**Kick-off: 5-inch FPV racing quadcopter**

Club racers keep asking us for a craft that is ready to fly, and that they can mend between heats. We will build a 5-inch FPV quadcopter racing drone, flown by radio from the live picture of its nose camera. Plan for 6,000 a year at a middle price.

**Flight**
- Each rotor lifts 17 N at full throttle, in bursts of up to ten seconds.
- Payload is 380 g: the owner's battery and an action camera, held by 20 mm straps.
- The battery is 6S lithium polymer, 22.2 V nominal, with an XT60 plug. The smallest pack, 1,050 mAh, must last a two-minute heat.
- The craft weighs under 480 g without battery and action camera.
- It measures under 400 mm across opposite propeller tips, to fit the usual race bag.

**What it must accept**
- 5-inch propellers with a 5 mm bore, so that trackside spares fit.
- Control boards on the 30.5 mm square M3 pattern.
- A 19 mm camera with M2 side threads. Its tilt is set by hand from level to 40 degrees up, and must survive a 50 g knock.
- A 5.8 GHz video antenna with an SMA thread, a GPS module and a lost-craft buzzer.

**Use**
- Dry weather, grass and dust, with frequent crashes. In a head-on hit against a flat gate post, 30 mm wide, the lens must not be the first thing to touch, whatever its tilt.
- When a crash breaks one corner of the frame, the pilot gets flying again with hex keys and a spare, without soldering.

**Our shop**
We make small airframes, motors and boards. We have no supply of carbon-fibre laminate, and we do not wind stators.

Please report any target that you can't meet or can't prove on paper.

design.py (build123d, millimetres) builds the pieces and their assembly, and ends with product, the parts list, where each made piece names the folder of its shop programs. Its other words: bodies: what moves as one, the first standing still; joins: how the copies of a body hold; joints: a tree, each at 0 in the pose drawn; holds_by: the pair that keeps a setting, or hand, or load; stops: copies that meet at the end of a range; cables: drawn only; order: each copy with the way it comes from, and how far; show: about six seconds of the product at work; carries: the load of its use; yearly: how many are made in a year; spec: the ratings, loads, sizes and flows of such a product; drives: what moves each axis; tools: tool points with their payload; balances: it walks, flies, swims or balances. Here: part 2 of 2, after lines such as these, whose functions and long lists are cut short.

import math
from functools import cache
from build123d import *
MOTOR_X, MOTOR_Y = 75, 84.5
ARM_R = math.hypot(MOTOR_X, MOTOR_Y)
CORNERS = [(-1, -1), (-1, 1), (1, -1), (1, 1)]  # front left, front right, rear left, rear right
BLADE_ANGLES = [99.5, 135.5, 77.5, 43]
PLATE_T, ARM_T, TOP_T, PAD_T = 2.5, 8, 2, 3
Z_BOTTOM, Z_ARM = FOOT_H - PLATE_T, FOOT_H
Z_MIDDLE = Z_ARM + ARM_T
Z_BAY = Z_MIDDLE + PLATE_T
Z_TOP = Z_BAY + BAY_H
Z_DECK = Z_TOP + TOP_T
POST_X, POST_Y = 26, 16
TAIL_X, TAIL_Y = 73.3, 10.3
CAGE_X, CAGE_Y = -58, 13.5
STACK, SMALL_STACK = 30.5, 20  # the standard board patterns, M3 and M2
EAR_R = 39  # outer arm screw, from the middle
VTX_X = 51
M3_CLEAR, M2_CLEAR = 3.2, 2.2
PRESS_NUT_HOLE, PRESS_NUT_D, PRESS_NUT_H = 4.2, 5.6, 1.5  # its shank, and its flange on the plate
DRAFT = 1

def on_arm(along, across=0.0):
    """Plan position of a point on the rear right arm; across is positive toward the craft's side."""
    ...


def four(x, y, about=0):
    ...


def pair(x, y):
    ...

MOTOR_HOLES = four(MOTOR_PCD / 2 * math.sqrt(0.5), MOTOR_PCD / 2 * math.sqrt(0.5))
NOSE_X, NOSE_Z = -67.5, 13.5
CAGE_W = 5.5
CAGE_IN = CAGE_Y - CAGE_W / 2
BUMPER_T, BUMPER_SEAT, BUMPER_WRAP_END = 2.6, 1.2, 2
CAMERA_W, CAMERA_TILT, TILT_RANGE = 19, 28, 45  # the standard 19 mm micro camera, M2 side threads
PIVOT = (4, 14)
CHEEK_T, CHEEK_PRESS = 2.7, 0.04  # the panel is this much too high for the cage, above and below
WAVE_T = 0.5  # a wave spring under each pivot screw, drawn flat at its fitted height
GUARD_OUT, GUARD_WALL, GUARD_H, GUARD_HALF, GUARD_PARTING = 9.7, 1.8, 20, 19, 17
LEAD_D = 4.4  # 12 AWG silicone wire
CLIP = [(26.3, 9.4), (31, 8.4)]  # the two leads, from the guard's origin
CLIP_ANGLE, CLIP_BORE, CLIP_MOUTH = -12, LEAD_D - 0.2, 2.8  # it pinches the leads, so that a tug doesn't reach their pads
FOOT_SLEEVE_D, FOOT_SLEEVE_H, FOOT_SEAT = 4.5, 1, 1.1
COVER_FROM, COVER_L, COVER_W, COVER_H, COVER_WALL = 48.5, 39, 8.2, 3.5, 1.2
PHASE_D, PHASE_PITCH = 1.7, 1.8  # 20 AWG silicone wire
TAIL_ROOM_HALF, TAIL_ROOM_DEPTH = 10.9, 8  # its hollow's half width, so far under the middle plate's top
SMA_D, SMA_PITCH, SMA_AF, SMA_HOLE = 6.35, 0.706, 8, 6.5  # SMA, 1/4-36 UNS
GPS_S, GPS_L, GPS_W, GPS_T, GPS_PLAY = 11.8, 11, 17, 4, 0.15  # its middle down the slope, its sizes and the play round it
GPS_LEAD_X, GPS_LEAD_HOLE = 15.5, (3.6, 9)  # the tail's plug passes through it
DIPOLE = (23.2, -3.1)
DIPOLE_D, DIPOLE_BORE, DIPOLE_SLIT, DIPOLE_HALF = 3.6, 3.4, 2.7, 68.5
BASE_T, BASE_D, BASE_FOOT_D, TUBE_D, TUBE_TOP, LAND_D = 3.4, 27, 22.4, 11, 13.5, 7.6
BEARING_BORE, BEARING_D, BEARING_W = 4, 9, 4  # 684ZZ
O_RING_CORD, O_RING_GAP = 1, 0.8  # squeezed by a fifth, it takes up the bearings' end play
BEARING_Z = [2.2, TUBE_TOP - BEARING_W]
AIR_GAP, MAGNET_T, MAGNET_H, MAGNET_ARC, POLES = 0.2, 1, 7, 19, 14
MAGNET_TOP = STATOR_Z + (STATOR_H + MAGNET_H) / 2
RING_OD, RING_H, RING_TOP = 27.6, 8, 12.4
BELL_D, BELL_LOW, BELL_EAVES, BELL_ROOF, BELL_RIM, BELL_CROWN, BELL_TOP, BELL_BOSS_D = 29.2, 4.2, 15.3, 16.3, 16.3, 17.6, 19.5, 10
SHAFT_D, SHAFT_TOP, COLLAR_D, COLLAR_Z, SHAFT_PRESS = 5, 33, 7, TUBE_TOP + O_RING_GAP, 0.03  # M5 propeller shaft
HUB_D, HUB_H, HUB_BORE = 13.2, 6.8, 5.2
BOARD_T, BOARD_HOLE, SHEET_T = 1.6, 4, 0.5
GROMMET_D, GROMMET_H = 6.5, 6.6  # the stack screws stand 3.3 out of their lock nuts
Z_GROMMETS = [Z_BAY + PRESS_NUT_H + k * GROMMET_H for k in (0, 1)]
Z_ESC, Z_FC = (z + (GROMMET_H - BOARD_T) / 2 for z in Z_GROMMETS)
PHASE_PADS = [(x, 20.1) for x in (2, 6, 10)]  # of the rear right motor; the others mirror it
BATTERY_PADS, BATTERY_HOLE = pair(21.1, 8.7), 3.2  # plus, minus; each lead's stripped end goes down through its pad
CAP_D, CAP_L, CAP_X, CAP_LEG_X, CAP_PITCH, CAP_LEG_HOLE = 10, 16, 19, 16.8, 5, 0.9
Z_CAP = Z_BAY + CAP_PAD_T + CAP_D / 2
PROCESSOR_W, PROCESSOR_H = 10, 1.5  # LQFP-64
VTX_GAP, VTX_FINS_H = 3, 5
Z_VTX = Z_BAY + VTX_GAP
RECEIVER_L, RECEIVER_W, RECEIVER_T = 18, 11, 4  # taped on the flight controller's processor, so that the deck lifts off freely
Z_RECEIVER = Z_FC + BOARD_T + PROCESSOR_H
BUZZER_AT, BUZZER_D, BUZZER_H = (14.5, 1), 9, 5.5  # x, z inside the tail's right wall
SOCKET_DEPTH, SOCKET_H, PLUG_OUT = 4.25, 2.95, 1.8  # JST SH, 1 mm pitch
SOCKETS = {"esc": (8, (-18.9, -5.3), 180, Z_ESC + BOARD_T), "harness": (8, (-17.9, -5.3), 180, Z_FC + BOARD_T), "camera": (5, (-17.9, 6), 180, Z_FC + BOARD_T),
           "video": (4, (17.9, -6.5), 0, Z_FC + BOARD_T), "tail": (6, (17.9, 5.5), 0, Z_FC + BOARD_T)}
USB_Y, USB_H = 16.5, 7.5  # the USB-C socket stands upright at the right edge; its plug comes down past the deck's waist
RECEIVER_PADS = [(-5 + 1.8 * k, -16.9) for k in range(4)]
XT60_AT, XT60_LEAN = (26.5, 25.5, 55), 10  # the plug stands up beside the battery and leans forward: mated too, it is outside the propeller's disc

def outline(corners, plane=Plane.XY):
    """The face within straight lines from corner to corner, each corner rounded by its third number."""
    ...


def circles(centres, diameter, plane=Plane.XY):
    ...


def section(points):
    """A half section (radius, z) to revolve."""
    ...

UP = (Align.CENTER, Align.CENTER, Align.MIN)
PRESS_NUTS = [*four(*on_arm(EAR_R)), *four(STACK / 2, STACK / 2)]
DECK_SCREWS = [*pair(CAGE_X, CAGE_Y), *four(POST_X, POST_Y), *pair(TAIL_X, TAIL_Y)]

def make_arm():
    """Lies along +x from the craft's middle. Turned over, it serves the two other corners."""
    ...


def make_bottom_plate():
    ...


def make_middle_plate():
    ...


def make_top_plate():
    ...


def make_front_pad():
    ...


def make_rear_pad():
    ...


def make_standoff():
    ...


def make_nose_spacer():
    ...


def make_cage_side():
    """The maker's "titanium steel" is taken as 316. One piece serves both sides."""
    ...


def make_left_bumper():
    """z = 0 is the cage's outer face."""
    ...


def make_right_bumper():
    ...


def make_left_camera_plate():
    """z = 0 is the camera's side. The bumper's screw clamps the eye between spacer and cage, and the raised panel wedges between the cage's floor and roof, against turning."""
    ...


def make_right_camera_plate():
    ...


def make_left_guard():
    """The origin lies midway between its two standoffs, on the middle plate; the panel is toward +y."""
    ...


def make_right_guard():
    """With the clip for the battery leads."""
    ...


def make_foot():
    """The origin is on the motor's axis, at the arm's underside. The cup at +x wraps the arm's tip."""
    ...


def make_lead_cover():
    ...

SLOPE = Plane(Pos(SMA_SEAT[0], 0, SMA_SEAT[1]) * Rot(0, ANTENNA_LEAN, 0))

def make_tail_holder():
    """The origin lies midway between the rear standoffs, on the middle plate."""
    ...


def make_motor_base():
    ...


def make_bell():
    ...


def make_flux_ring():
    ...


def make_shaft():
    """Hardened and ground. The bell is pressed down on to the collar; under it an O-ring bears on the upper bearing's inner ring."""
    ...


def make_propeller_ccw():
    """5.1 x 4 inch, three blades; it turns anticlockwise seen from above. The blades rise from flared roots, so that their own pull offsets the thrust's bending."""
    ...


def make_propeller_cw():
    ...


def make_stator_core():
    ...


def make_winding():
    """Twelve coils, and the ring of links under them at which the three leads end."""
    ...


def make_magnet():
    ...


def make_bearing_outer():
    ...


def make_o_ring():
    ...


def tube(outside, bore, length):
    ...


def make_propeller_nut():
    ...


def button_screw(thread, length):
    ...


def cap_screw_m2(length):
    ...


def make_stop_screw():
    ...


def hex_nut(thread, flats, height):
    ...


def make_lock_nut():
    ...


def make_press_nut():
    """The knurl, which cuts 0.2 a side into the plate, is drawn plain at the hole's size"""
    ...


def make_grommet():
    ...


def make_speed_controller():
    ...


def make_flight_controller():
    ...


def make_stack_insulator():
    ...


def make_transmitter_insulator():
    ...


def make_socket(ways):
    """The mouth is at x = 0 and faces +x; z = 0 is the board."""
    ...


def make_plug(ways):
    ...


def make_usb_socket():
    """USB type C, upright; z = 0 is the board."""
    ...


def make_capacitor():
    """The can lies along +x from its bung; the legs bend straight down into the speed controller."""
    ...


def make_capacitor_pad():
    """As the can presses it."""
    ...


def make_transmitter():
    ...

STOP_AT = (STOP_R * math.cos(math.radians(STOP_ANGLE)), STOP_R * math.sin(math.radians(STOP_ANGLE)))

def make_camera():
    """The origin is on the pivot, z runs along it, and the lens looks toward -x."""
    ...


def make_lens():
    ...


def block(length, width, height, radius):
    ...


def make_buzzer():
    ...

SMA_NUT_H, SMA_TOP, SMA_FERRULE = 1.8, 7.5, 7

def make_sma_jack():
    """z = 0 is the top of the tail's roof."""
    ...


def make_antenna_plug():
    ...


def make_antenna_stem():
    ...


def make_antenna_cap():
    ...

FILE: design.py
def make_dipole():
    half = [(DIPOLE_D / 2, 0), (DIPOLE_D / 2, 17.5), (0.7, 18.5), (0.7, DIPOLE_HALF - 11), (1.3, DIPOLE_HALF - 10.5), (1.3, DIPOLE_HALF), (0, DIPOLE_HALF)]
    with BuildPart() as dipole:
        revolve(section(half[1:] + [(r, -z) for r, z in reversed(half[1:])]), Axis.Z)
        Cylinder(1.6, 7, rotation=(0, -90, 0), align=UP)
    return dipole.part


def make_xt60():
    """XT60 plug in its black boot. The leads enter at x = 0, the pins point to +x."""
    with BuildPart() as plug:
        with BuildSketch(Plane.YZ):
            RectangleRounded(12, 7, 2.5)
        extrude(amount=3)
        with BuildSketch(Plane.YZ.offset(3)):
            add(outline([(-7.8, -4.05, 0.6), (4.8, -4.05, 0.4), (7.8, -1.2, 0.4), (7.8, 1.2, 0.4), (4.8, 4.05, 0.4), (-7.8, 4.05, 0.6)]))
        extrude(amount=15.5)
        mouth = plug.faces().sort_by(Axis.X)[-1]
        extrude(offset(mouth, -0.9, mode=Mode.PRIVATE), -7.5, mode=Mode.SUBTRACT)
        extrude(circles([(-3.6, 0), (3.6, 0)], 3.5, Plane.YZ.offset(11)), 7)
    return plug.part


def make_lead_sleeve():
    with BuildPart() as sleeve:
        with BuildSketch(Plane.YZ):
            with Locations((0, 1.25)):
                SlotOverall(6.3, 2.5)
                SlotOverall(5.6, 1.8, mode=Mode.SUBTRACT)
        extrude(amount=10)
    return sleeve.part


# ================================================================ places
FLIP = Rot(180, 0, 0)
SIDE = Rot(90, 0, 0)  # a side view's z points to the craft's left
ARMS = [Rot(0, 0, math.degrees(math.atan2(b * MOTOR_Y, a * MOTOR_X))) for a, b in CORNERS]
MOTORS = [arm * Pos(ARM_R, 0, Z_MIDDLE) for arm in ARMS]
ROTORS = [Pos(a * MOTOR_X, b * MOTOR_Y, Z_MIDDLE) * Rot(0, 0, angle) for (a, b), angle in zip(CORNERS, BLADE_ANGLES)]
NOSE = Pos(NOSE_X, 0, NOSE_Z) * SIDE
CAMERA = NOSE * Pos(*PIVOT) * Rot(0, 0, -CAMERA_TILT)
TAIL = Pos(TAIL_X, 0, Z_BAY)
ANTENNA = TAIL * SLOPE.location
BUZZER = TAIL * Pos(BUZZER_AT[0], TAIL_ROOM_HALF, -TAIL_ROOM_DEPTH) * Rot(DRAFT, 0, 0) * Pos(0, 0, TAIL_ROOM_DEPTH + BUZZER_AT[1]) * SIDE
XT60 = Pos(XT60_AT) * Rot(0, 0, CLIP_ANGLE + 90) * Rot(-XT60_LEAN, -90, 0)
SOCKET_PLACES = {name: Pos(*at, z) * Rot(0, 0, facing) for name, (_, at, facing, z) in SOCKETS.items()}


def at(centres, z, turn=Rot(0, 0, 0)):
    return [Pos(x, y, z) * turn for x, y in centres]


def outward(place, distance):
    """Left and right of a place in a side view, each with z pointing outward."""
    return [place * Pos(0, 0, distance), place * FLIP * Pos(0, 0, distance)]


if __name__ == "__main__":
    arm, standoff, cage, foot, cover, sleeve = make_arm(), make_standoff(), make_cage_side(), make_foot(), make_lead_cover(), make_lead_sleeve()
    base, core, winding, bell, ring, magnet, shaft = make_motor_base(), make_stator_core(), make_winding(), make_bell(), make_flux_ring(), make_magnet(), make_shaft()
    outer_ring, inner_ring, washer, shaft_screw = make_bearing_outer(), tube(5.6, BEARING_BORE, BEARING_W), tube(6, 2.7, 0.5), button_screw(2.5, 5)
    clockwise, anticlockwise, propeller_nut = make_propeller_cw(), make_propeller_ccw(), make_propeller_nut()
    m3x6, m3x12, m3x16, m3x20, m3x35 = (button_screw(3, length) for length in (6, 12, 16, 20, 35))
    m2x6, m2x12, m2x10, stop_screw = cap_screw_m2(6), cap_screw_m2(12), cap_screw_m2(10), make_stop_screw()
    press_nut, stack_nut, m2_nut, foot_sleeve = make_press_nut(), make_lock_nut(), hex_nut(2, 4, 1.6), tube(FOOT_SLEEVE_D, M3_CLEAR, FOOT_SLEEVE_H)
    grommet, nylon_spacer, o_ring, wave_washer = make_grommet(), tube(4, M2_CLEAR, VTX_GAP), make_o_ring(), tube(5, M2_CLEAR, WAVE_T)
    harness_socket, harness_plug = make_socket(SOCKETS["harness"][0]), make_plug(SOCKETS["harness"][0])
    stack, vtx = four(STACK / 2, STACK / 2), four(STACK / 2, STACK / 2, VTX_X)
    assembly = Compound(children=[
        Pos(0, 0, Z_BOTTOM) * make_bottom_plate(),  # Bottom plate-1
        *[place * (Pos(0, 0, Z_ARM) if a == b else Pos(0, 0, Z_MIDDLE) * FLIP) * arm for place, (a, b) in zip(ARMS, CORNERS)],  # Arm
        Pos(0, 0, Z_MIDDLE) * make_middle_plate(),  # Middle plate-1
        Pos(0, 0, Z_TOP) * make_top_plate(),  # Top plate-1
        Pos(0, 0, Z_DECK) * make_front_pad(),  # Front battery pad-1
        Pos(0, 0, Z_DECK) * make_rear_pad(),  # Rear battery pad-1
        *[place * press_nut for place in at(PRESS_NUTS, Z_BAY)],  # Press nut
        *[place * m3x16 for place in at(four(*on_arm(EAR_R)), Z_BOTTOM, FLIP)],  # Arm screw
        *[place * m3x20 for place in at(four(POST_X, POST_Y), Z_BOTTOM, FLIP)],  # Root screw
        *[place * standoff for place in at(four(POST_X, POST_Y) + pair(TAIL_X, TAIL_Y), Z_BAY)],  # Standoff
        *[place * m3x6 for place in at(DECK_SCREWS, Z_DECK)],  # Deck screw
        *[place * m3x6 for place in at(pair(CAGE_X, CAGE_Y), Z_BOTTOM, FLIP) + at(pair(TAIL_X, TAIL_Y), Z_MIDDLE, FLIP)],  # Floor screw
        *[NOSE * Pos(0, 0, side * CAGE_Y) * cage for side in (1, -1)],  # Cage side
        NOSE * Pos(0, 0, -CAMERA_W / 2) * make_nose_spacer(),  # Nose spacer-1
        NOSE * Pos(0, 0, CAGE_IN + CAGE_W) * make_left_bumper(),  # Left bumper-1
        NOSE * Pos(0, 0, -CAGE_IN - CAGE_W) * make_right_bumper(),  # Right bumper-1
        *[place * m2x12 for place in outward(NOSE, CAGE_IN + CAGE_W + BUMPER_SEAT)],  # Bumper screw
        NOSE * Pos(0, 0, CAMERA_W / 2) * make_left_camera_plate(),  # Left camera plate-1
        NOSE * Pos(0, 0, -CAMERA_W / 2) * make_right_camera_plate(),  # Right camera plate-1
        CAMERA * make_camera(),  # Camera-1
        CAMERA * make_lens(),  # Camera lens-1
        *[place * wave_washer for place in outward(CAMERA, CAMERA_W / 2 + CHEEK_T)],  # Camera washer
        *[place * m2x6 for place in outward(CAMERA, CAMERA_W / 2 + CHEEK_T + WAVE_T)],  # Camera screw
        *[place * stop_screw for place in outward(CAMERA * Pos(*STOP_AT), CAMERA_W / 2 + 2)],  # Tilt stop screw
        Pos(0, -POST_Y, Z_BAY) * Rot(0, 0, 180) * make_left_guard(),  # Left guard-1
        Pos(0, POST_Y, Z_BAY) * make_right_guard(),  # Right guard-1
        *[motor * Pos(0, 0, -ARM_T) * foot for motor in MOTORS],  # Foot
        *[place * Pos(COVER_FROM, 0, Z_MIDDLE) * cover for place in ARMS],  # Lead cover
        *[place * Pos(COVER_FROM + COVER_L + 1, 0, Z_MIDDLE) * sleeve for place in ARMS],  # Lead sleeve
        *[motor * place * foot_sleeve for motor in MOTORS for place in at(MOTOR_HOLES, -ARM_T, FLIP)],  # Foot sleeve
        *[motor * place * m3x12 for motor in MOTORS for place in at(MOTOR_HOLES, -ARM_T - FOOT_SLEEVE_H, FLIP)],  # Motor screw
        *[motor * base for motor in MOTORS],  # Motor base
        *[motor * core for motor in MOTORS],  # Stator core
        *[motor * winding for motor in MOTORS],  # Stator winding
        *[motor * Pos(0, 0, z) * outer_ring for motor in MOTORS for z in BEARING_Z],  # Bearing outer ring
        *[motor * Pos(0, 0, z) * inner_ring for motor in MOTORS for z in BEARING_Z],  # Bearing inner ring
        *[rotor * shaft for rotor in ROTORS],  # Motor shaft
        *[rotor * Pos(0, 0, COLLAR_Z - O_RING_GAP / 2) * o_ring for rotor in ROTORS],  # Shaft O-ring
        *[rotor * bell for rotor in ROTORS],  # Bell
        *[rotor * Pos(0, 0, RING_TOP - RING_H) * ring for rotor in ROTORS],  # Flux ring
        *[rotor * Rot(0, 0, k * 360 / POLES - MAGNET_ARC / 2) * Pos(0, 0, MAGNET_TOP - MAGNET_H) * magnet for rotor in ROTORS for k in range(POLES)],  # Magnet
        *[rotor * Pos(0, 0, BEARING_Z[0] - 0.5) * washer for rotor in ROTORS],  # Shaft washer
        *[rotor * Pos(0, 0, BEARING_Z[0] - 0.5) * FLIP * shaft_screw for rotor in ROTORS],  # Shaft screw
        *[ROTORS[k] * Pos(0, 0, BELL_TOP) * clockwise for k in (0, 3)],  # Propeller CW
        *[ROTORS[k] * Pos(0, 0, BELL_TOP) * anticlockwise for k in (1, 2)],  # Propeller CCW
        *[rotor * Pos(0, 0, BELL_TOP + HUB_H) * propeller_nut for rotor in ROTORS],  # Propeller nut
        *[place * m3x35 for place in at(stack, Z_BOTTOM, FLIP)],  # Stack screw
        Pos(0, 0, Z_BAY) * make_stack_insulator(),  # Stack insulator-1
        *[place * grommet for z in Z_GROMMETS for place in at(stack, z)],  # Grommet
        Pos(0, 0, Z_ESC) * make_speed_controller(),  # Speed controller-1
        Pos(0, 0, Z_FC) * make_flight_controller(),  # Flight controller-1
        *[place * stack_nut for place in at(stack, Z_GROMMETS[1] + GROMMET_H)],  # Stack top nut
        *[SOCKET_PLACES[name] * harness_socket for name in ("esc", "harness")],  # Harness socket
        *[SOCKET_PLACES[name] * harness_plug for name in ("esc", "harness")],  # Harness plug
        SOCKET_PLACES["camera"] * make_socket(SOCKETS["camera"][0]),  # Camera socket-1
        SOCKET_PLACES["camera"] * make_plug(SOCKETS["camera"][0]),  # Camera plug-1
        SOCKET_PLACES["video"] * make_socket(SOCKETS["video"][0]),  # Signal socket-1
        SOCKET_PLACES["video"] * make_plug(SOCKETS["video"][0]),  # Signal plug-1
        SOCKET_PLACES["tail"] * make_socket(SOCKETS["tail"][0]),  # Tail socket-1
        SOCKET_PLACES["tail"] * make_plug(SOCKETS["tail"][0]),  # Tail plug-1
        Pos(0, 0, Z_FC + BOARD_T) * block(PROCESSOR_W, PROCESSOR_W, PROCESSOR_H, 0.3),  # Processor-1
        Pos(0, USB_Y, Z_FC + BOARD_T) * make_usb_socket(),  # USB socket-1
        Pos(CAP_X, 0, Z_CAP) * make_capacitor(),  # Capacitor-1
        Pos(CAP_X + CAP_L - 6, 0, Z_BAY) * make_capacitor_pad(),  # Capacitor pad-1
        XT60 * make_xt60(),  # Battery plug-1
        Pos(VTX_X, 0, Z_BAY) * make_transmitter_insulator(),  # Transmitter insulator-1
        *[place * nylon_spacer for place in at(vtx, Z_BAY)],  # Transmitter spacer
        Pos(VTX_X, 0, Z_VTX) * make_transmitter(),  # Video transmitter-1
        *[place * m2x10 for place in at(vtx, Z_VTX + BOARD_T)],  # Transmitter screw
        *[place * m2_nut for place in at(vtx, Z_MIDDLE, FLIP)],  # Transmitter nut
        Pos(0, 0, Z_RECEIVER) * block(RECEIVER_W, RECEIVER_L, RECEIVER_T, 1),  # Receiver-1
        BUZZER * make_buzzer(),  # Buzzer-1
        TAIL * make_tail_holder(),  # Tail holder-1
        ANTENNA * Pos(GPS_S, 0, -GPS_T) * block(GPS_L, GPS_W, GPS_T, 0.5),  # GPS module-1
        ANTENNA * make_sma_jack(),  # SMA jack-1
        ANTENNA * hex_nut(SMA_D, SMA_AF, SMA_NUT_H),  # SMA nut-1
        ANTENNA * make_antenna_plug(),  # Antenna plug-1
        ANTENNA * make_antenna_stem(),  # Antenna stem-1
        ANTENNA * make_antenna_cap(),  # Antenna cap-1
        TAIL * Pos(DIPOLE[0], 0, DIPOLE[1]) * SIDE * make_dipole(),  # Receiver dipole-1
    ])


# ================================================================ wiring
def copies(piece, *numbers):
    return [f"{piece}-{n}" for n in numbers]


def cable(diameter, colour, *way):
    """way: (point, direction) on the frame, or (body, point, direction)."""
    rows = [row if len(row) == 3 else ("frame", *row) for row in way]
    return {"d": diameter, "finish": f"{colour} plastic", "through": [[body, [round(v, 2) for v in point], [round(v, 3) for v in Vector(heading).normalized()]] for body, point, heading in rows]}


def placed(place, point, heading):
    return tuple((place * Pos(point)).position), tuple((place * Pos(heading)).position - place.position)


def pin(socket, number, leaving=True):
    """Where the wire of a plug's way leaves it; the ways count from the socket's right, seen from behind."""
    ways = SOCKETS[socket][0]
    return placed(SOCKET_PLACES[socket], (PLUG_OUT, number - (ways + 1) / 2, 1.5), (1 if leaving else -1, 0, 0))


def phase_lead(corner, k):
    """From the speed controller's pad, down past its ear, under the guard, past the arm screw and through the cover to the winding."""
    (a, b), (x, y), across = corner, PHASE_PADS[2 - k], (k - 1) * PHASE_PITCH
    arm = lambda along, side, z, climb=0.0, veer=0.0: ((*on_arm(along, side), z), (*on_arm(1, veer), climb))
    off_board = [[((13.6, 20.2, 27.9), (1, 0.1, -0.5)), ((17.5, 20.4, 24.2), (1, 0.1, -0.5))],
                 [((10, 21.9, 28.3), (1, 0.15, 0)), ((17, 22.1, 25.6), (1, -0.1, -0.8))],
                 [((6, 22.95, 27.6), (1, 0, -0.6)), ((16.5, 22.8, 22.9), (1, 0.1, 0))]][k]
    way = [((x, y, Z_ESC + BOARD_T + PHASE_D / 2), (1, 0.5 * k, 0.1)), *off_board,
           arm(32.5, across - 0.8, 23.6 - 0.3 * k), arm(EAR_R, (-2.5, 2.5, 4.5)[k], 24), arm(COVER_FROM + 1, across, Z_MIDDLE + 1.25), arm(ARM_R - 15, across, Z_MIDDLE + 1.25),
           arm(ARM_R - 8.2, across, Z_MIDDLE + BASE_T + 0.5, 1)]
    return cable(PHASE_D, "black", *[((a * p[0], b * p[1], p[2]), (a * d[0], b * d[1], d[2])) for p, d in way])


def tail_lead(n, colour, *end):
    """From the tail's plug over the battery leads and the transmitter, and in between the rear standoffs."""
    return cable(0.9, colour, pin("tail", n), ((34, 1 + n, 38.4), (1, -0.05, 0)), ((62, n - 1, 35), (1, -0.05, -0.3)), ((TAIL_X + 4, n - 1, 28), (1, 0, -0.4)), *end)


Z_ON_ESC, Z_ON_FC = Z_ESC + BOARD_T + LEAD_D / 2, Z_FC + BOARD_T + 0.45
Z_CLIP = Z_BAY + GUARD_H - 1.5
BATTERY_LEADS = [  # fine-strand silicone wire, round the standoff and up through the guard's clip; the red one crosses the capacitor
    cable(LEAD_D, colour, ((*pad, Z_ON_ESC), (1, 0, 0.05)), *round_post, ((x, POST_Y + y, Z_CLIP), (0, 0, 1)), placed(XT60, (0, side * 2.3, 0), (1, 0, 0)))
    for colour, pad, round_post, (x, y), side in (
        ("red", BATTERY_PADS[0], [((29.5, -7, 32), (0.8, 0.6, 0.7)), ((34, 0, 35.4), (0.4, 1, 0)), ((37.3, 14, 33.6), (0, 1, -0.1)), ((32.6, 23.8, 34.6), (-0.7, 0.4, 0.7))], CLIP[1], -1),
        ("black", BATTERY_PADS[1], [((32.5, 15, 30.6), (0.1, 1, 0)), ((28.5, 23.5, 31.6), (-0.7, 0.6, 0.6))], CLIP[0], 1))]
HARNESS = [cable(0.8, colour, pin("esc", n), ((-24.3, pin("esc", n)[0][1], Z_FC - 0.4), (0, 0, 1)), pin("harness", n, False))
           for n, colour in enumerate(("red", "black", "white", "white", "white", "white", "yellow", "white"), 1)]
CAMERA_LEADS = [cable(0.9, colour, ("camera", *placed(CAMERA, (7, 5, k - 1), (1, 0, 0))), ((-38, 5 - k, 30), (1, 0.2, 0.6)), pin("camera", k + 1, False)) for k, colour in enumerate(("red", "black", "yellow"))]
VIDEO_LEADS = [cable(0.9, colour, pin("video", n), ((28, -11.8 + 0.4 * n, 33.2 + 0.8 * n), (1, -0.4, -0.3)), ((VTX_X - 14.5, -12.5 + n, Z_VTX + 3.6), (1, 0.1, -0.6)))
               for n, colour in enumerate(("red", "black", "yellow", "white"), 1)]
GPS_LEADS = [tail_lead(n, colour, placed(TAIL, (GPS_LEAD_X, n - 1, 11.4), (0, 0, 1))) for n, colour in enumerate(("red", "black", "yellow", "white"), 1)]
BUZZER_LEADS = [tail_lead(n, colour, placed(BUZZER, (-BUZZER_D / 2, 0, 14 - 2 * n), (1, 0, 0))) for n, colour in ((5, "red"), (6, "black"))]
RECEIVER_LEADS = [cable(0.9, colour, ((x, y, Z_ON_FC), (0, 1, 0.8)), ((1.2 * k - 3.2, -RECEIVER_L / 2, Z_RECEIVER + RECEIVER_T / 2), (0, 1, 0)))
                  for k, ((x, y), colour) in enumerate(zip(RECEIVER_PADS, ("red", "yellow", "black", "white")))]
COAXES = [cable(1.4, "black", ((VTX_X + 14.5, -2, Z_VTX + 3.2), (1, 0, 0)), placed(ANTENNA, (0, 0, -SMA_FERRULE), (0, 0, 1))),
          cable(1.1, "black", ((RECEIVER_W / 2, -1, Z_RECEIVER + RECEIVER_T / 2), (1, 0, 0)), ((34, -1.5, 38.4), (1, -0.05, 0)), ((62, -4, 35), (1, 0, -0.3)), ((TAIL_X + 3, -4.2, 27), (1, 0, -0.8)),
                ((TAIL_X + DIPOLE[0] - 7, 0, Z_BAY + DIPOLE[1]), (1, 0, 0)))]

# ================================================================ order of assembly
NAMES = ["front left", "front right", "rear left", "rear right"]
PROPELLERS = ["Propeller CW-1", "Propeller CCW-1", "Propeller CCW-2", "Propeller CW-2"]
ABOVE, BELOW, LEFT, RIGHT = [0, 0, 1], [0, 0, -1], [0, -1, 0], [0, 1, 0]
MAST = list(SLOPE.z_dir)


def put(what, way=None, travel=40):
    return {"put": [what] if isinstance(what, str) else what, **({"from": way, "travel": travel} if way else {})}


def magnets(n):
    return copies("Magnet", *range(POLES * (n - 1) + 1, POLES * n + 1))


def motor_steps(n):
    """The magnets slide down the flux ring into the bell's notches. Once the glue has cured, the rotor is balanced to G6.3 with dabs of epoxy under its rim, which are left off"""
    bearing, screws = lambda k: [f"Bearing outer ring-{k}", f"Bearing inner ring-{k}"], range(4 * n - 3, 4 * n + 1)
    return [{"group": f"rotor {n}", "steps": [put(f"Bell-{n}"), put(f"Motor shaft-{n}", BELOW), put(f"Flux ring-{n}", BELOW), put(magnets(n), BELOW), put(f"Shaft O-ring-{n}", BELOW)]},
            # A tubular anvil comes up through the empty lower seat, backs the upper inner ring and guides the shaft. The lower bearing follows, pushed by its inner ring against the shaft's backed tip
            {"group": f"motor {n}", "steps": [put(f"Motor base-{n}"), put(bearing(2 * n), ABOVE), put([f"Stator core-{n}", f"Stator winding-{n}"], ABOVE),
                                              put(f"@rotor {n}", ABOVE), put(bearing(2 * n - 1), BELOW), put(f"Shaft washer-{n}", BELOW), put(f"Shaft screw-{n}", BELOW)]},
            {"group": f"foot {n}", "steps": [put(f"Foot-{n}"), put(copies("Foot sleeve", *screws), ABOVE)]},
            put(f"@motor {n}", ABOVE), put(f"@foot {n}", BELOW), put(copies("Motor screw", *screws), BELOW)]


def grommet_steps(first):
    return [put(copies("Grommet", *range(first, first + 4)), ABOVE, 12)]


FOUR, EIGHT = range(1, 5), range(1, 9)
PLUGS = [("Harness", 1), ("Harness", 2), ("Camera", 1), ("Signal", 1), ("Tail", 1)]
ORDER = [
    {"group": "middle plate", "steps": [put("Middle plate-1"), put(copies("Press nut", *EIGHT), ABOVE), put("Transmitter insulator-1", ABOVE), put(copies("Transmitter spacer", *FOUR), ABOVE),
                                        put("Video transmitter-1", ABOVE), put(copies("Transmitter screw", *FOUR), ABOVE), put(copies("Transmitter nut", *FOUR), BELOW)]},
    # Plates and arms lie on the pins of a jig, which stand in the root screws' holes and the motor pads, until arm and stack screws are tight in their press nuts
    put("Bottom plate-1"), *[put(f"Arm-{n}", ABOVE) for n in FOUR], put("@middle plate", ABOVE),
    put(copies("Arm screw", *FOUR), BELOW), put(copies("Stack screw", *FOUR), BELOW),
    put(copies("Standoff", *range(1, 7)), ABOVE), put(copies("Root screw", *FOUR), BELOW), put(copies("Floor screw", 3, 4), BELOW),
    {"group": "nose", "steps": [put(["Camera-1", "Camera lens-1"]), put("Left camera plate-1", LEFT), put("Right camera plate-1", RIGHT), put("Camera washer-1", LEFT), put("Camera washer-2", RIGHT),
                                put("Camera screw-1", LEFT), put("Camera screw-2", RIGHT),
                                put("Tilt stop screw-1", LEFT), put("Tilt stop screw-2", RIGHT), put("Cage side-1", LEFT), put("Cage side-2", RIGHT),
                                put("Left bumper-1", LEFT), put("Right bumper-1", RIGHT), put("Nose spacer-1", BELOW), put("Bumper screw-1", LEFT), put("Bumper screw-2", RIGHT)]},
    put("@nose", ABOVE), put(copies("Floor screw", 1, 2), BELOW),
    *[step for n in FOUR for step in motor_steps(n)], put(copies("Lead sleeve", *FOUR), ABOVE), put(copies("Lead cover", *FOUR), ABOVE),  # a sleeve comes on its motor's leads
    put(["Stack insulator-1", "Capacitor pad-1"], ABOVE),
    {"group": "speed controller", "steps": [put("Speed controller-1"), put("Harness socket-1", ABOVE), put("Capacitor-1", ABOVE), *grommet_steps(1)]}, put("@speed controller", ABOVE),
    put("Battery plug-1", ABOVE),
    {"group": "flight controller", "steps": [put("Flight controller-1"), put([f"{kind} socket-{n}" for kind, n in PLUGS[1:]], ABOVE), put(["USB socket-1", "Processor-1"], ABOVE), *grommet_steps(5),
                                             put("Receiver-1", ABOVE)]},
    put("@flight controller", ABOVE), put(copies("Stack top nut", *FOUR), ABOVE), put([*copies("Harness plug", 1, 2), "Camera plug-1"], [-1, 0, 0], 12),
    put(["Left guard-1", "Right guard-1"], ABOVE),
    {"group": "tail", "steps": [put("Tail holder-1"), put("SMA jack-1", [-v for v in MAST], 12), put("SMA nut-1", MAST), put("GPS module-1", MAST), put("Buzzer-1", BELOW), put("Receiver dipole-1", BELOW)]},
    put("@tail", ABOVE), put(["Signal plug-1", "Tail plug-1"], [1, 0, 0], 8),
    put("Top plate-1", ABOVE), put(copies("Deck screw", *EIGHT), ABOVE), put(["Front battery pad-1", "Rear battery pad-1"], ABOVE),
    put(["Antenna plug-1", "Antenna stem-1", "Antenna cap-1"], MAST), put(PROPELLERS, ABOVE), put(copies("Propeller nut", *FOUR), ABOVE)]

# ================================================================ product
CARBON, YELLOW, BLACK_ANODISED = "#2b2c2f plastic", "#f6b216 plastic", "#1e1e21 aluminium"


def made(folder, material, finish, **more):
    return {"folder": folder, "material": material, "finish": finish, **more}


def bought(name, finish, material=None, grams=None, **more):
    return {"bought": name, "finish": finish, **({"material": material} if material else {}), **({"grams": grams} if grams else {}), **more}


def thread(diameter, pitch, start, end, male=False):
    return {"male": male, "d": diameter, "pitch": pitch, "from": list(start), "to": list(end)}


STATOR = "wound stator 2306.5 for a 12N14P brushless motor, 1770 rpm/V, 25 V, 42 A peak"
CAMERA_UNIT = "FPV camera 19 mm with brass M2 inserts, 1200 TVL, 2.1 mm lens, 5 V 0.2 A"
ANTENNA_UNIT = "5.8 GHz RHCP antenna with SMA plug"
CAMERA_AXIS = list(CAMERA.position)
TURNS = [-1, 1, 1, -1]

product = {
    "name": "FPV quadcopter",
    "yearly": 6000,
    "pieces": {
        "Bottom plate": made("bottom_plate", "phenolic laminate", CARBON),
        "Arm": made("arm", "phenolic laminate", CARBON),
        "Middle plate": made("middle_plate", "phenolic laminate", CARBON),
        "Top plate": made("top_plate", "phenolic laminate", "#45474a plastic"),
        "Front battery pad": made("front_pad", "rubber EPDM", "black rubber"),
        "Rear battery pad": made("rear_pad", "rubber EPDM", "black rubber"),
        "Standoff": made("standoff", "aluminium 6061-T6", BLACK_ANODISED),
        "Nose spacer": made("nose_spacer", "aluminium 6061-T6", BLACK_ANODISED),
        "Cage side": made("cage_side", "stainless steel 316", "#77736e steel"),
        "Left bumper": made("left_bumper", "TPU", YELLOW),
        "Right bumper": made("right_bumper", "TPU", YELLOW),
        "Left camera plate": made("left_camera_plate", "PA6", YELLOW),
        "Right camera plate": made("right_camera_plate", "PA6", YELLOW),
        "Left guard": made("left_guard", "TPU", YELLOW),
        "Right guard": made("right_guard", "TPU", YELLOW),
        "Foot": made("foot", "TPU", YELLOW),
        "Lead cover": made("lead_cover", "PC", "#3a3b3c plastic"),
        "Tail holder": made("tail_holder", "TPU", "black plastic"),
        "Motor base": made("motor_base", "aluminium 7075-T6", "aluminium"),
        "Bell": made("bell", "aluminium 7075-T6", "aluminium"),
        "Flux ring": made("flux_ring", "mild steel S235", "nickel"),
        "Motor shaft": made("motor_shaft", "stainless steel 420", "stainless steel"),
        "Propeller CW": made("propeller_cw", "PC", "clear grey"),
        "Propeller CCW": made("propeller_ccw", "PC", "clear grey"),
        "Speed controller": made("speed_controller", "FR4", "black plastic"),
        "Flight controller": made("flight_controller", "FR4", "#27465a plastic"),
        "Stack insulator": made("stack_insulator", "PC", "black plastic"),
        "Transmitter insulator": made("transmitter_insulator", "PC", "black plastic"),
        "Stator core": bought(STATOR, "#3d4a44 paint", "electrical steel M270-35A", 8.5),
        "Stator winding": bought(STATOR, "copper", "copper", 5.5),
        "Magnet": bought("arc magnet N52SH, 7 x 4.2 x 1", "nickel", "NdFeB", 0.21),
        "Bearing outer ring": bought("BEARING 684", "steel"),
        "Bearing inner ring": bought("BEARING 684", "steel"),
        "Shaft O-ring": bought("ORING 4x1", "black rubber", "rubber NBR"),
        "Shaft washer": bought("ISO7089 M2.5", "steel"),
        "Shaft screw": bought("ISO7380 M2.5x5", "blackened steel"),
        "Propeller nut": bought("flanged nylon-insert lock nut M5", "blackened steel", "steel", 1.8, threads=[thread(5, 0.8, (0, 0, 0), (0, 0, 6.5))]),
        "Press nut": bought("knurled press nut M3", "steel", "steel", 0.25, threads=[thread(3, 0.5, (0, 0, PRESS_NUT_H), (0, 0, -PRESS_NUT_H))]),
        "Arm screw": bought("ISO7380 M3x16", "steel"),
        "Root screw": bought("ISO7380 M3x20", "steel"),
        "Deck screw": bought("ISO7380 M3x6", "steel"),
        "Floor screw": bought("ISO7380 M3x6", "steel"),
        "Motor screw": bought("ISO7380 M3x12", "steel"),
        "Foot sleeve": bought("spacer sleeve 3.2 x 4.5 x 1", "stainless steel", "stainless steel", 0.06),
        "Stack screw": bought("ISO7380 M3x35", "blackened steel"),
        "Stack top nut": bought("ISO10511 M3", "blackened steel"),
        "Bumper screw": bought("ISO4762 M2x12", "steel"),
        "Camera screw": bought("ISO4762 M2x6", "steel"),
        "Camera washer": bought("wave spring 2.2 x 5, 1 high when free, 40 N at 0.5", "stainless steel", "spring steel", 0.03),
        "Tilt stop screw": bought("ISO4026 M2x5", "blackened steel"),
        "Transmitter screw": bought("ISO4762 M2x10", "steel"),
        "Transmitter nut": bought("ISO4032 M2", "blackened steel"),
        "Transmitter spacer": bought("nylon spacer 2.2 x 4 x 3", "black plastic", "PA6", 0.03),
        "Grommet": bought("silicone damping grommet M3 x 6.6 for a 4 mm hole", "#d9b3dc rubber", "silicone", 0.16),
        "Lead sleeve": bought("heat-shrink sleeve, 10 long", "black rubber", "rubber", 0.06),
        "Camera": bought(CAMERA_UNIT, "black plastic", "ABS", 7.5,
                         threads=[thread(2, 0.4, (*hole, side * CAMERA_W / 2), (*hole, side * (CAMERA_W / 2 - 3.5))) for hole in ((0, 0), STOP_AT) for side in (-1, 1)]),
        "Camera lens": bought(CAMERA_UNIT, "#20262e plastic", "glass", 0.05),
        "Video transmitter": bought("5.8 GHz video transmitter 1000 mW with heat sink, 9 V 0.6 A", "black paint", "aluminium", 11),
        "Receiver": bought("868/915 MHz radio receiver, 5 V 0.1 A", "black plastic", "FR4", 1),
        "Receiver dipole": bought("868/915 MHz T dipole antenna", "black rubber", "TPE", 3),
        "GPS module": bought("GNSS module with patch antenna, 5 V 0.05 A", "#8a6a55 plastic", "ceramic", 2.6),
        "Buzzer": bought("active buzzer 9 mm, 5 V 0.03 A", "black plastic", "PBT-GF30", 0.8),
        "SMA jack": bought("SMA bulkhead jack on a coaxial pigtail", "gold", "brass", 2.6, threads=[thread(SMA_D, SMA_PITCH, (0, 0, SMA_TOP), (0, 0, -1), True)]),
        "SMA nut": bought("SMA bulkhead nut 1/4-36", "gold", "brass", 0.35, threads=[thread(SMA_D, SMA_PITCH, (0, 0, 0), (0, 0, SMA_NUT_H))]),
        "Antenna plug": bought(ANTENNA_UNIT, "gold", "brass", 2.2, threads=[thread(SMA_D, SMA_PITCH, (0, 0, 2.5), (0, 0, SMA_TOP))]),
        "Antenna stem": bought(ANTENNA_UNIT, "black rubber", "PVC", 2.8),
        "Antenna cap": bought(ANTENNA_UNIT, "white plastic", "ABS", 2),
        "Harness socket": bought("JST SH socket, 8 ways", "white plastic", "PA6", 0.15),
        "Harness plug": bought("JST SH plug, 8 ways", "white plastic", "PA6", 0.1),
        "Camera socket": bought("JST SH socket, 5 ways", "white plastic", "PA6", 0.11),
        "Camera plug": bought("JST SH plug, 5 ways", "white plastic", "PA6", 0.07),
        "Tail socket": bought("JST SH socket, 6 ways", "white plastic", "PA6", 0.12),
        "Tail plug": bought("JST SH plug, 6 ways", "white plastic", "PA6", 0.08),
        "Signal socket": bought("JST SH socket, 4 ways", "white plastic", "PA6", 0.1),
        "Signal plug": bought("JST SH plug, 4 ways", "white plastic", "PA6", 0.06),
        "Processor": bought("microcontroller STM32F722RET6, 3.3 V 0.4 W", "black plastic", "epoxy", 0.35),
        "USB socket": bought("USB type C socket, vertical", "steel", "stainless steel", 0.6),
        "Capacitor": bought("low-ESR electrolytic capacitor 680 uF 35 V, 105 C, 10 x 16", "#2c2c30 plastic", "aluminium", 2.1),
        "Capacitor pad": bought("self-adhesive silicone pad 8 x 6", "grey rubber", "silicone", 0.1),
        "Battery plug": bought("XT60 battery plug with boot, 60 A", "black plastic", "PA6", 4.5),
    },
    "bodies": {
        "frame": ["Bottom plate-1"],
        **{f"{name} rotor": [*[f"{piece}-{n}" for piece in ("Motor shaft", "Shaft O-ring", "Bell", "Flux ring", "Shaft washer", "Shaft screw", "Propeller nut")], PROPELLERS[n - 1],
                             *copies("Bearing inner ring", 2 * n - 1, 2 * n), *magnets(n)] for n, name in enumerate(NAMES, 1)},
        "camera": ["Camera-1", "Camera lens-1", *copies("Camera screw", 1, 2), *copies("Camera washer", 1, 2), *copies("Tilt stop screw", 1, 2)],
    },

    "joins": [
        *[join for n in FOUR for join in (
            *[[sleeve, f"Foot-{n}", "press"] for sleeve in copies("Foot sleeve", *range(4 * n - 3, 4 * n + 1))],
            [f"Lead cover-{n}", f"Arm-{n}", "glue"], [f"Stator core-{n}", f"Motor base-{n}", "glue"],
            [f"Bearing outer ring-{2 * n - 1}", f"Motor base-{n}", "glue"], [f"Bearing outer ring-{2 * n}", f"Motor base-{n}", "glue"],
            # A finger-push fit, so that the rotor pulls out once its screw is undone
            [f"Bearing inner ring-{2 * n - 1}", f"Motor shaft-{n}", "press"], [f"Bearing inner ring-{2 * n}", f"Motor shaft-{n}", "press"],
            [f"Motor shaft-{n}", f"Bell-{n}", "press"], [f"Flux ring-{n}", f"Bell-{n}", "glue"], *[[magnet, f"Flux ring-{n}", "glue"] for magnet in magnets(n)])],
        *[[nut, "Middle plate-1", "press"] for nut in copies("Press nut", *EIGHT)],
        ["Front battery pad-1", "Top plate-1", "glue"], ["Rear battery pad-1", "Top plate-1", "glue"], ["Transmitter insulator-1", "Middle plate-1", "glue"],
        *[[holder, f"Standoff-{n}", "press"] for holder, posts in (("Left guard-1", (1, 3)), ("Right guard-1", (2, 4)), ("Tail holder-1", (5, 6))) for n in posts],
        # Removable thread lock, which the frame's and the motors' other screws take too
        *[[f"Shaft screw-{n}", f"Motor shaft-{n}", "glue"] for n in FOUR], *[[screw, "Camera-1", "glue"] for screw in copies("Tilt stop screw", 1, 2) + copies("Camera screw", 1, 2)],
        ["SMA nut-1", "SMA jack-1", "glue"],
        ["Camera lens-1", "Camera-1", "glue"], ["Receiver dipole-1", "Tail holder-1", "snap"],  # the lens is cemented in its barrel
        # Double-sided tape, which peels for a repair, as under the pads and lead covers
        ["GPS module-1", "Tail holder-1", "glue"], ["Receiver-1", "Processor-1", "glue"], ["Buzzer-1", "Tail holder-1", "glue"],
        ["Capacitor pad-1", "Middle plate-1", "glue"], ["Capacitor pad-1", "Capacitor-1", "glue"],
        *[[part, "Speed controller-1", "solder"] for part in ("Harness socket-1", "Capacitor-1")],
        *[[part, "Flight controller-1", "solder"] for part in ("Processor-1", "USB socket-1", *(f"{kind} socket-{n}" for kind, n in PLUGS[1:]))],
        # The plugs hold by their friction locks and pull out by hand
        *[[f"{kind} plug-{n}", f"{kind} socket-{n}", "press"] for kind, n in PLUGS],
    ],
    "joints": [
        *[{"name": f"{name} rotor", "type": "hinge", "on": "frame", "moves": f"{name} rotor", "at": list(place.position), "axis": [0, 0, 1]} for name, place in zip(NAMES, ROTORS)],
        {"name": "camera tilt", "type": "hinge", "on": "frame", "moves": "camera", "at": CAMERA_AXIS, "axis": [0, 1, 0], "range": [-CAMERA_TILT, TILT_RANGE - CAMERA_TILT],
         "holds_by": ["Camera washer-1", "Left camera plate-1"]},
    ],
    "stops": [{"joint": "camera tilt", "at": end, "between": ["Tilt stop screw-1", "Left camera plate-1"]} for end in (-CAMERA_TILT, TILT_RANGE - CAMERA_TILT)],
    # 5.4 mN m an ampere: 18 A for good, 42 A for seconds; 39,300 rpm without load at 22.2 V. At 40 A a propeller turns 29,000 rpm and lifts 17 N
    "drives": [{"joint": f"{name} rotor", "by": [f"Stator core-{n}", f"Flux ring-{n}"], "rated": 0.097, "peak": 0.22, "speed": 39300 * 6} for n, name in enumerate(NAMES, 1)],
    "tools": [{"on": "Top plate-1", "at": [0, 0, Z_DECK + PAD_T], "payload_kg": 0.38}],  # the battery and an action camera
    "balances": True,
    # The battery and its two 20 mm straps are not fitted: one passes under the deck's waist, one through its rear slots, each with 4 mm or more of room
    "carries": [{"on": ["Front battery pad-1", "Rear battery pad-1"], "newtons": 30}],  # the payload at full thrust
    # Rails. 22.2 V (25.2 V full): the owner's 6S battery, through the XT60 and two 12 AWG leads to the speed controller; about 20 A over a flight, 170 A for up to ten seconds, then 40 A at most, by the flight controller's limit.
    #   There a 680 uF capacitor, ceramic buffers and a suppressor keep the rail under the 40 V of its transistors.
    #   Each motor: three half bridges of the speed controller, three 20 AWG leads along its arm. Back-EMF gives the rotor's angle; there is no encoder or brake.
    #   The harness takes 22.2 V (0.5 A), ground, four throttle signals, the current reading and telemetry to the flight controller.
    # 10 V, on the speed controller: its four gate drivers.
    # 9 V, 1 A (its socket's limit), from the flight controller: the video transmitter (0.6 A), by the video leads; its coax runs to the SMA jack.
    # 5 V, 1 A, from the flight controller: camera (0.2 A), receiver (0.1 A, its coax runs to the dipole), and by the tail's plug GPS (0.05 A) and buzzer (0.03 A).
    # 3.3 V: one regulator on each board, for its processors and sensors; the flight controller's also runs from USB, through a diode.
    # There is no stop button, switch or fuse: the radio's arming switch and the loss of its signal stop the motors, and the plug isolates.
    "cables": [*BATTERY_LEADS, *[phase_lead(corner, k) for corner in CORNERS for k in range(3)], *HARNESS, *CAMERA_LEADS, *VIDEO_LEADS, *GPS_LEADS, *RECEIVER_LEADS, *BUZZER_LEADS, *COAXES],
    "order": ORDER,
    "show": [
        {"move": {"camera tilt": -CAMERA_TILT}, "seconds": 0.7},
        {"move": {"camera tilt": TILT_RANGE - CAMERA_TILT}, "seconds": 0.9},
        {"move": {"camera tilt": 0, **{f"{name} rotor": 360 * way for name, way in zip(NAMES, TURNS)}}, "seconds": 1.4},
        {"move": {f"{name} rotor": 2520 * way for name, way in zip(NAMES, TURNS)}, "seconds": 3, "steady": True},
    ],
    "spec": {"grams": 480, "volts": 22.2, "loads": [{"on": "Propeller nut-1", "newtons": 17, "way": ABOVE}]},  # full thrust, alike on each arm
}
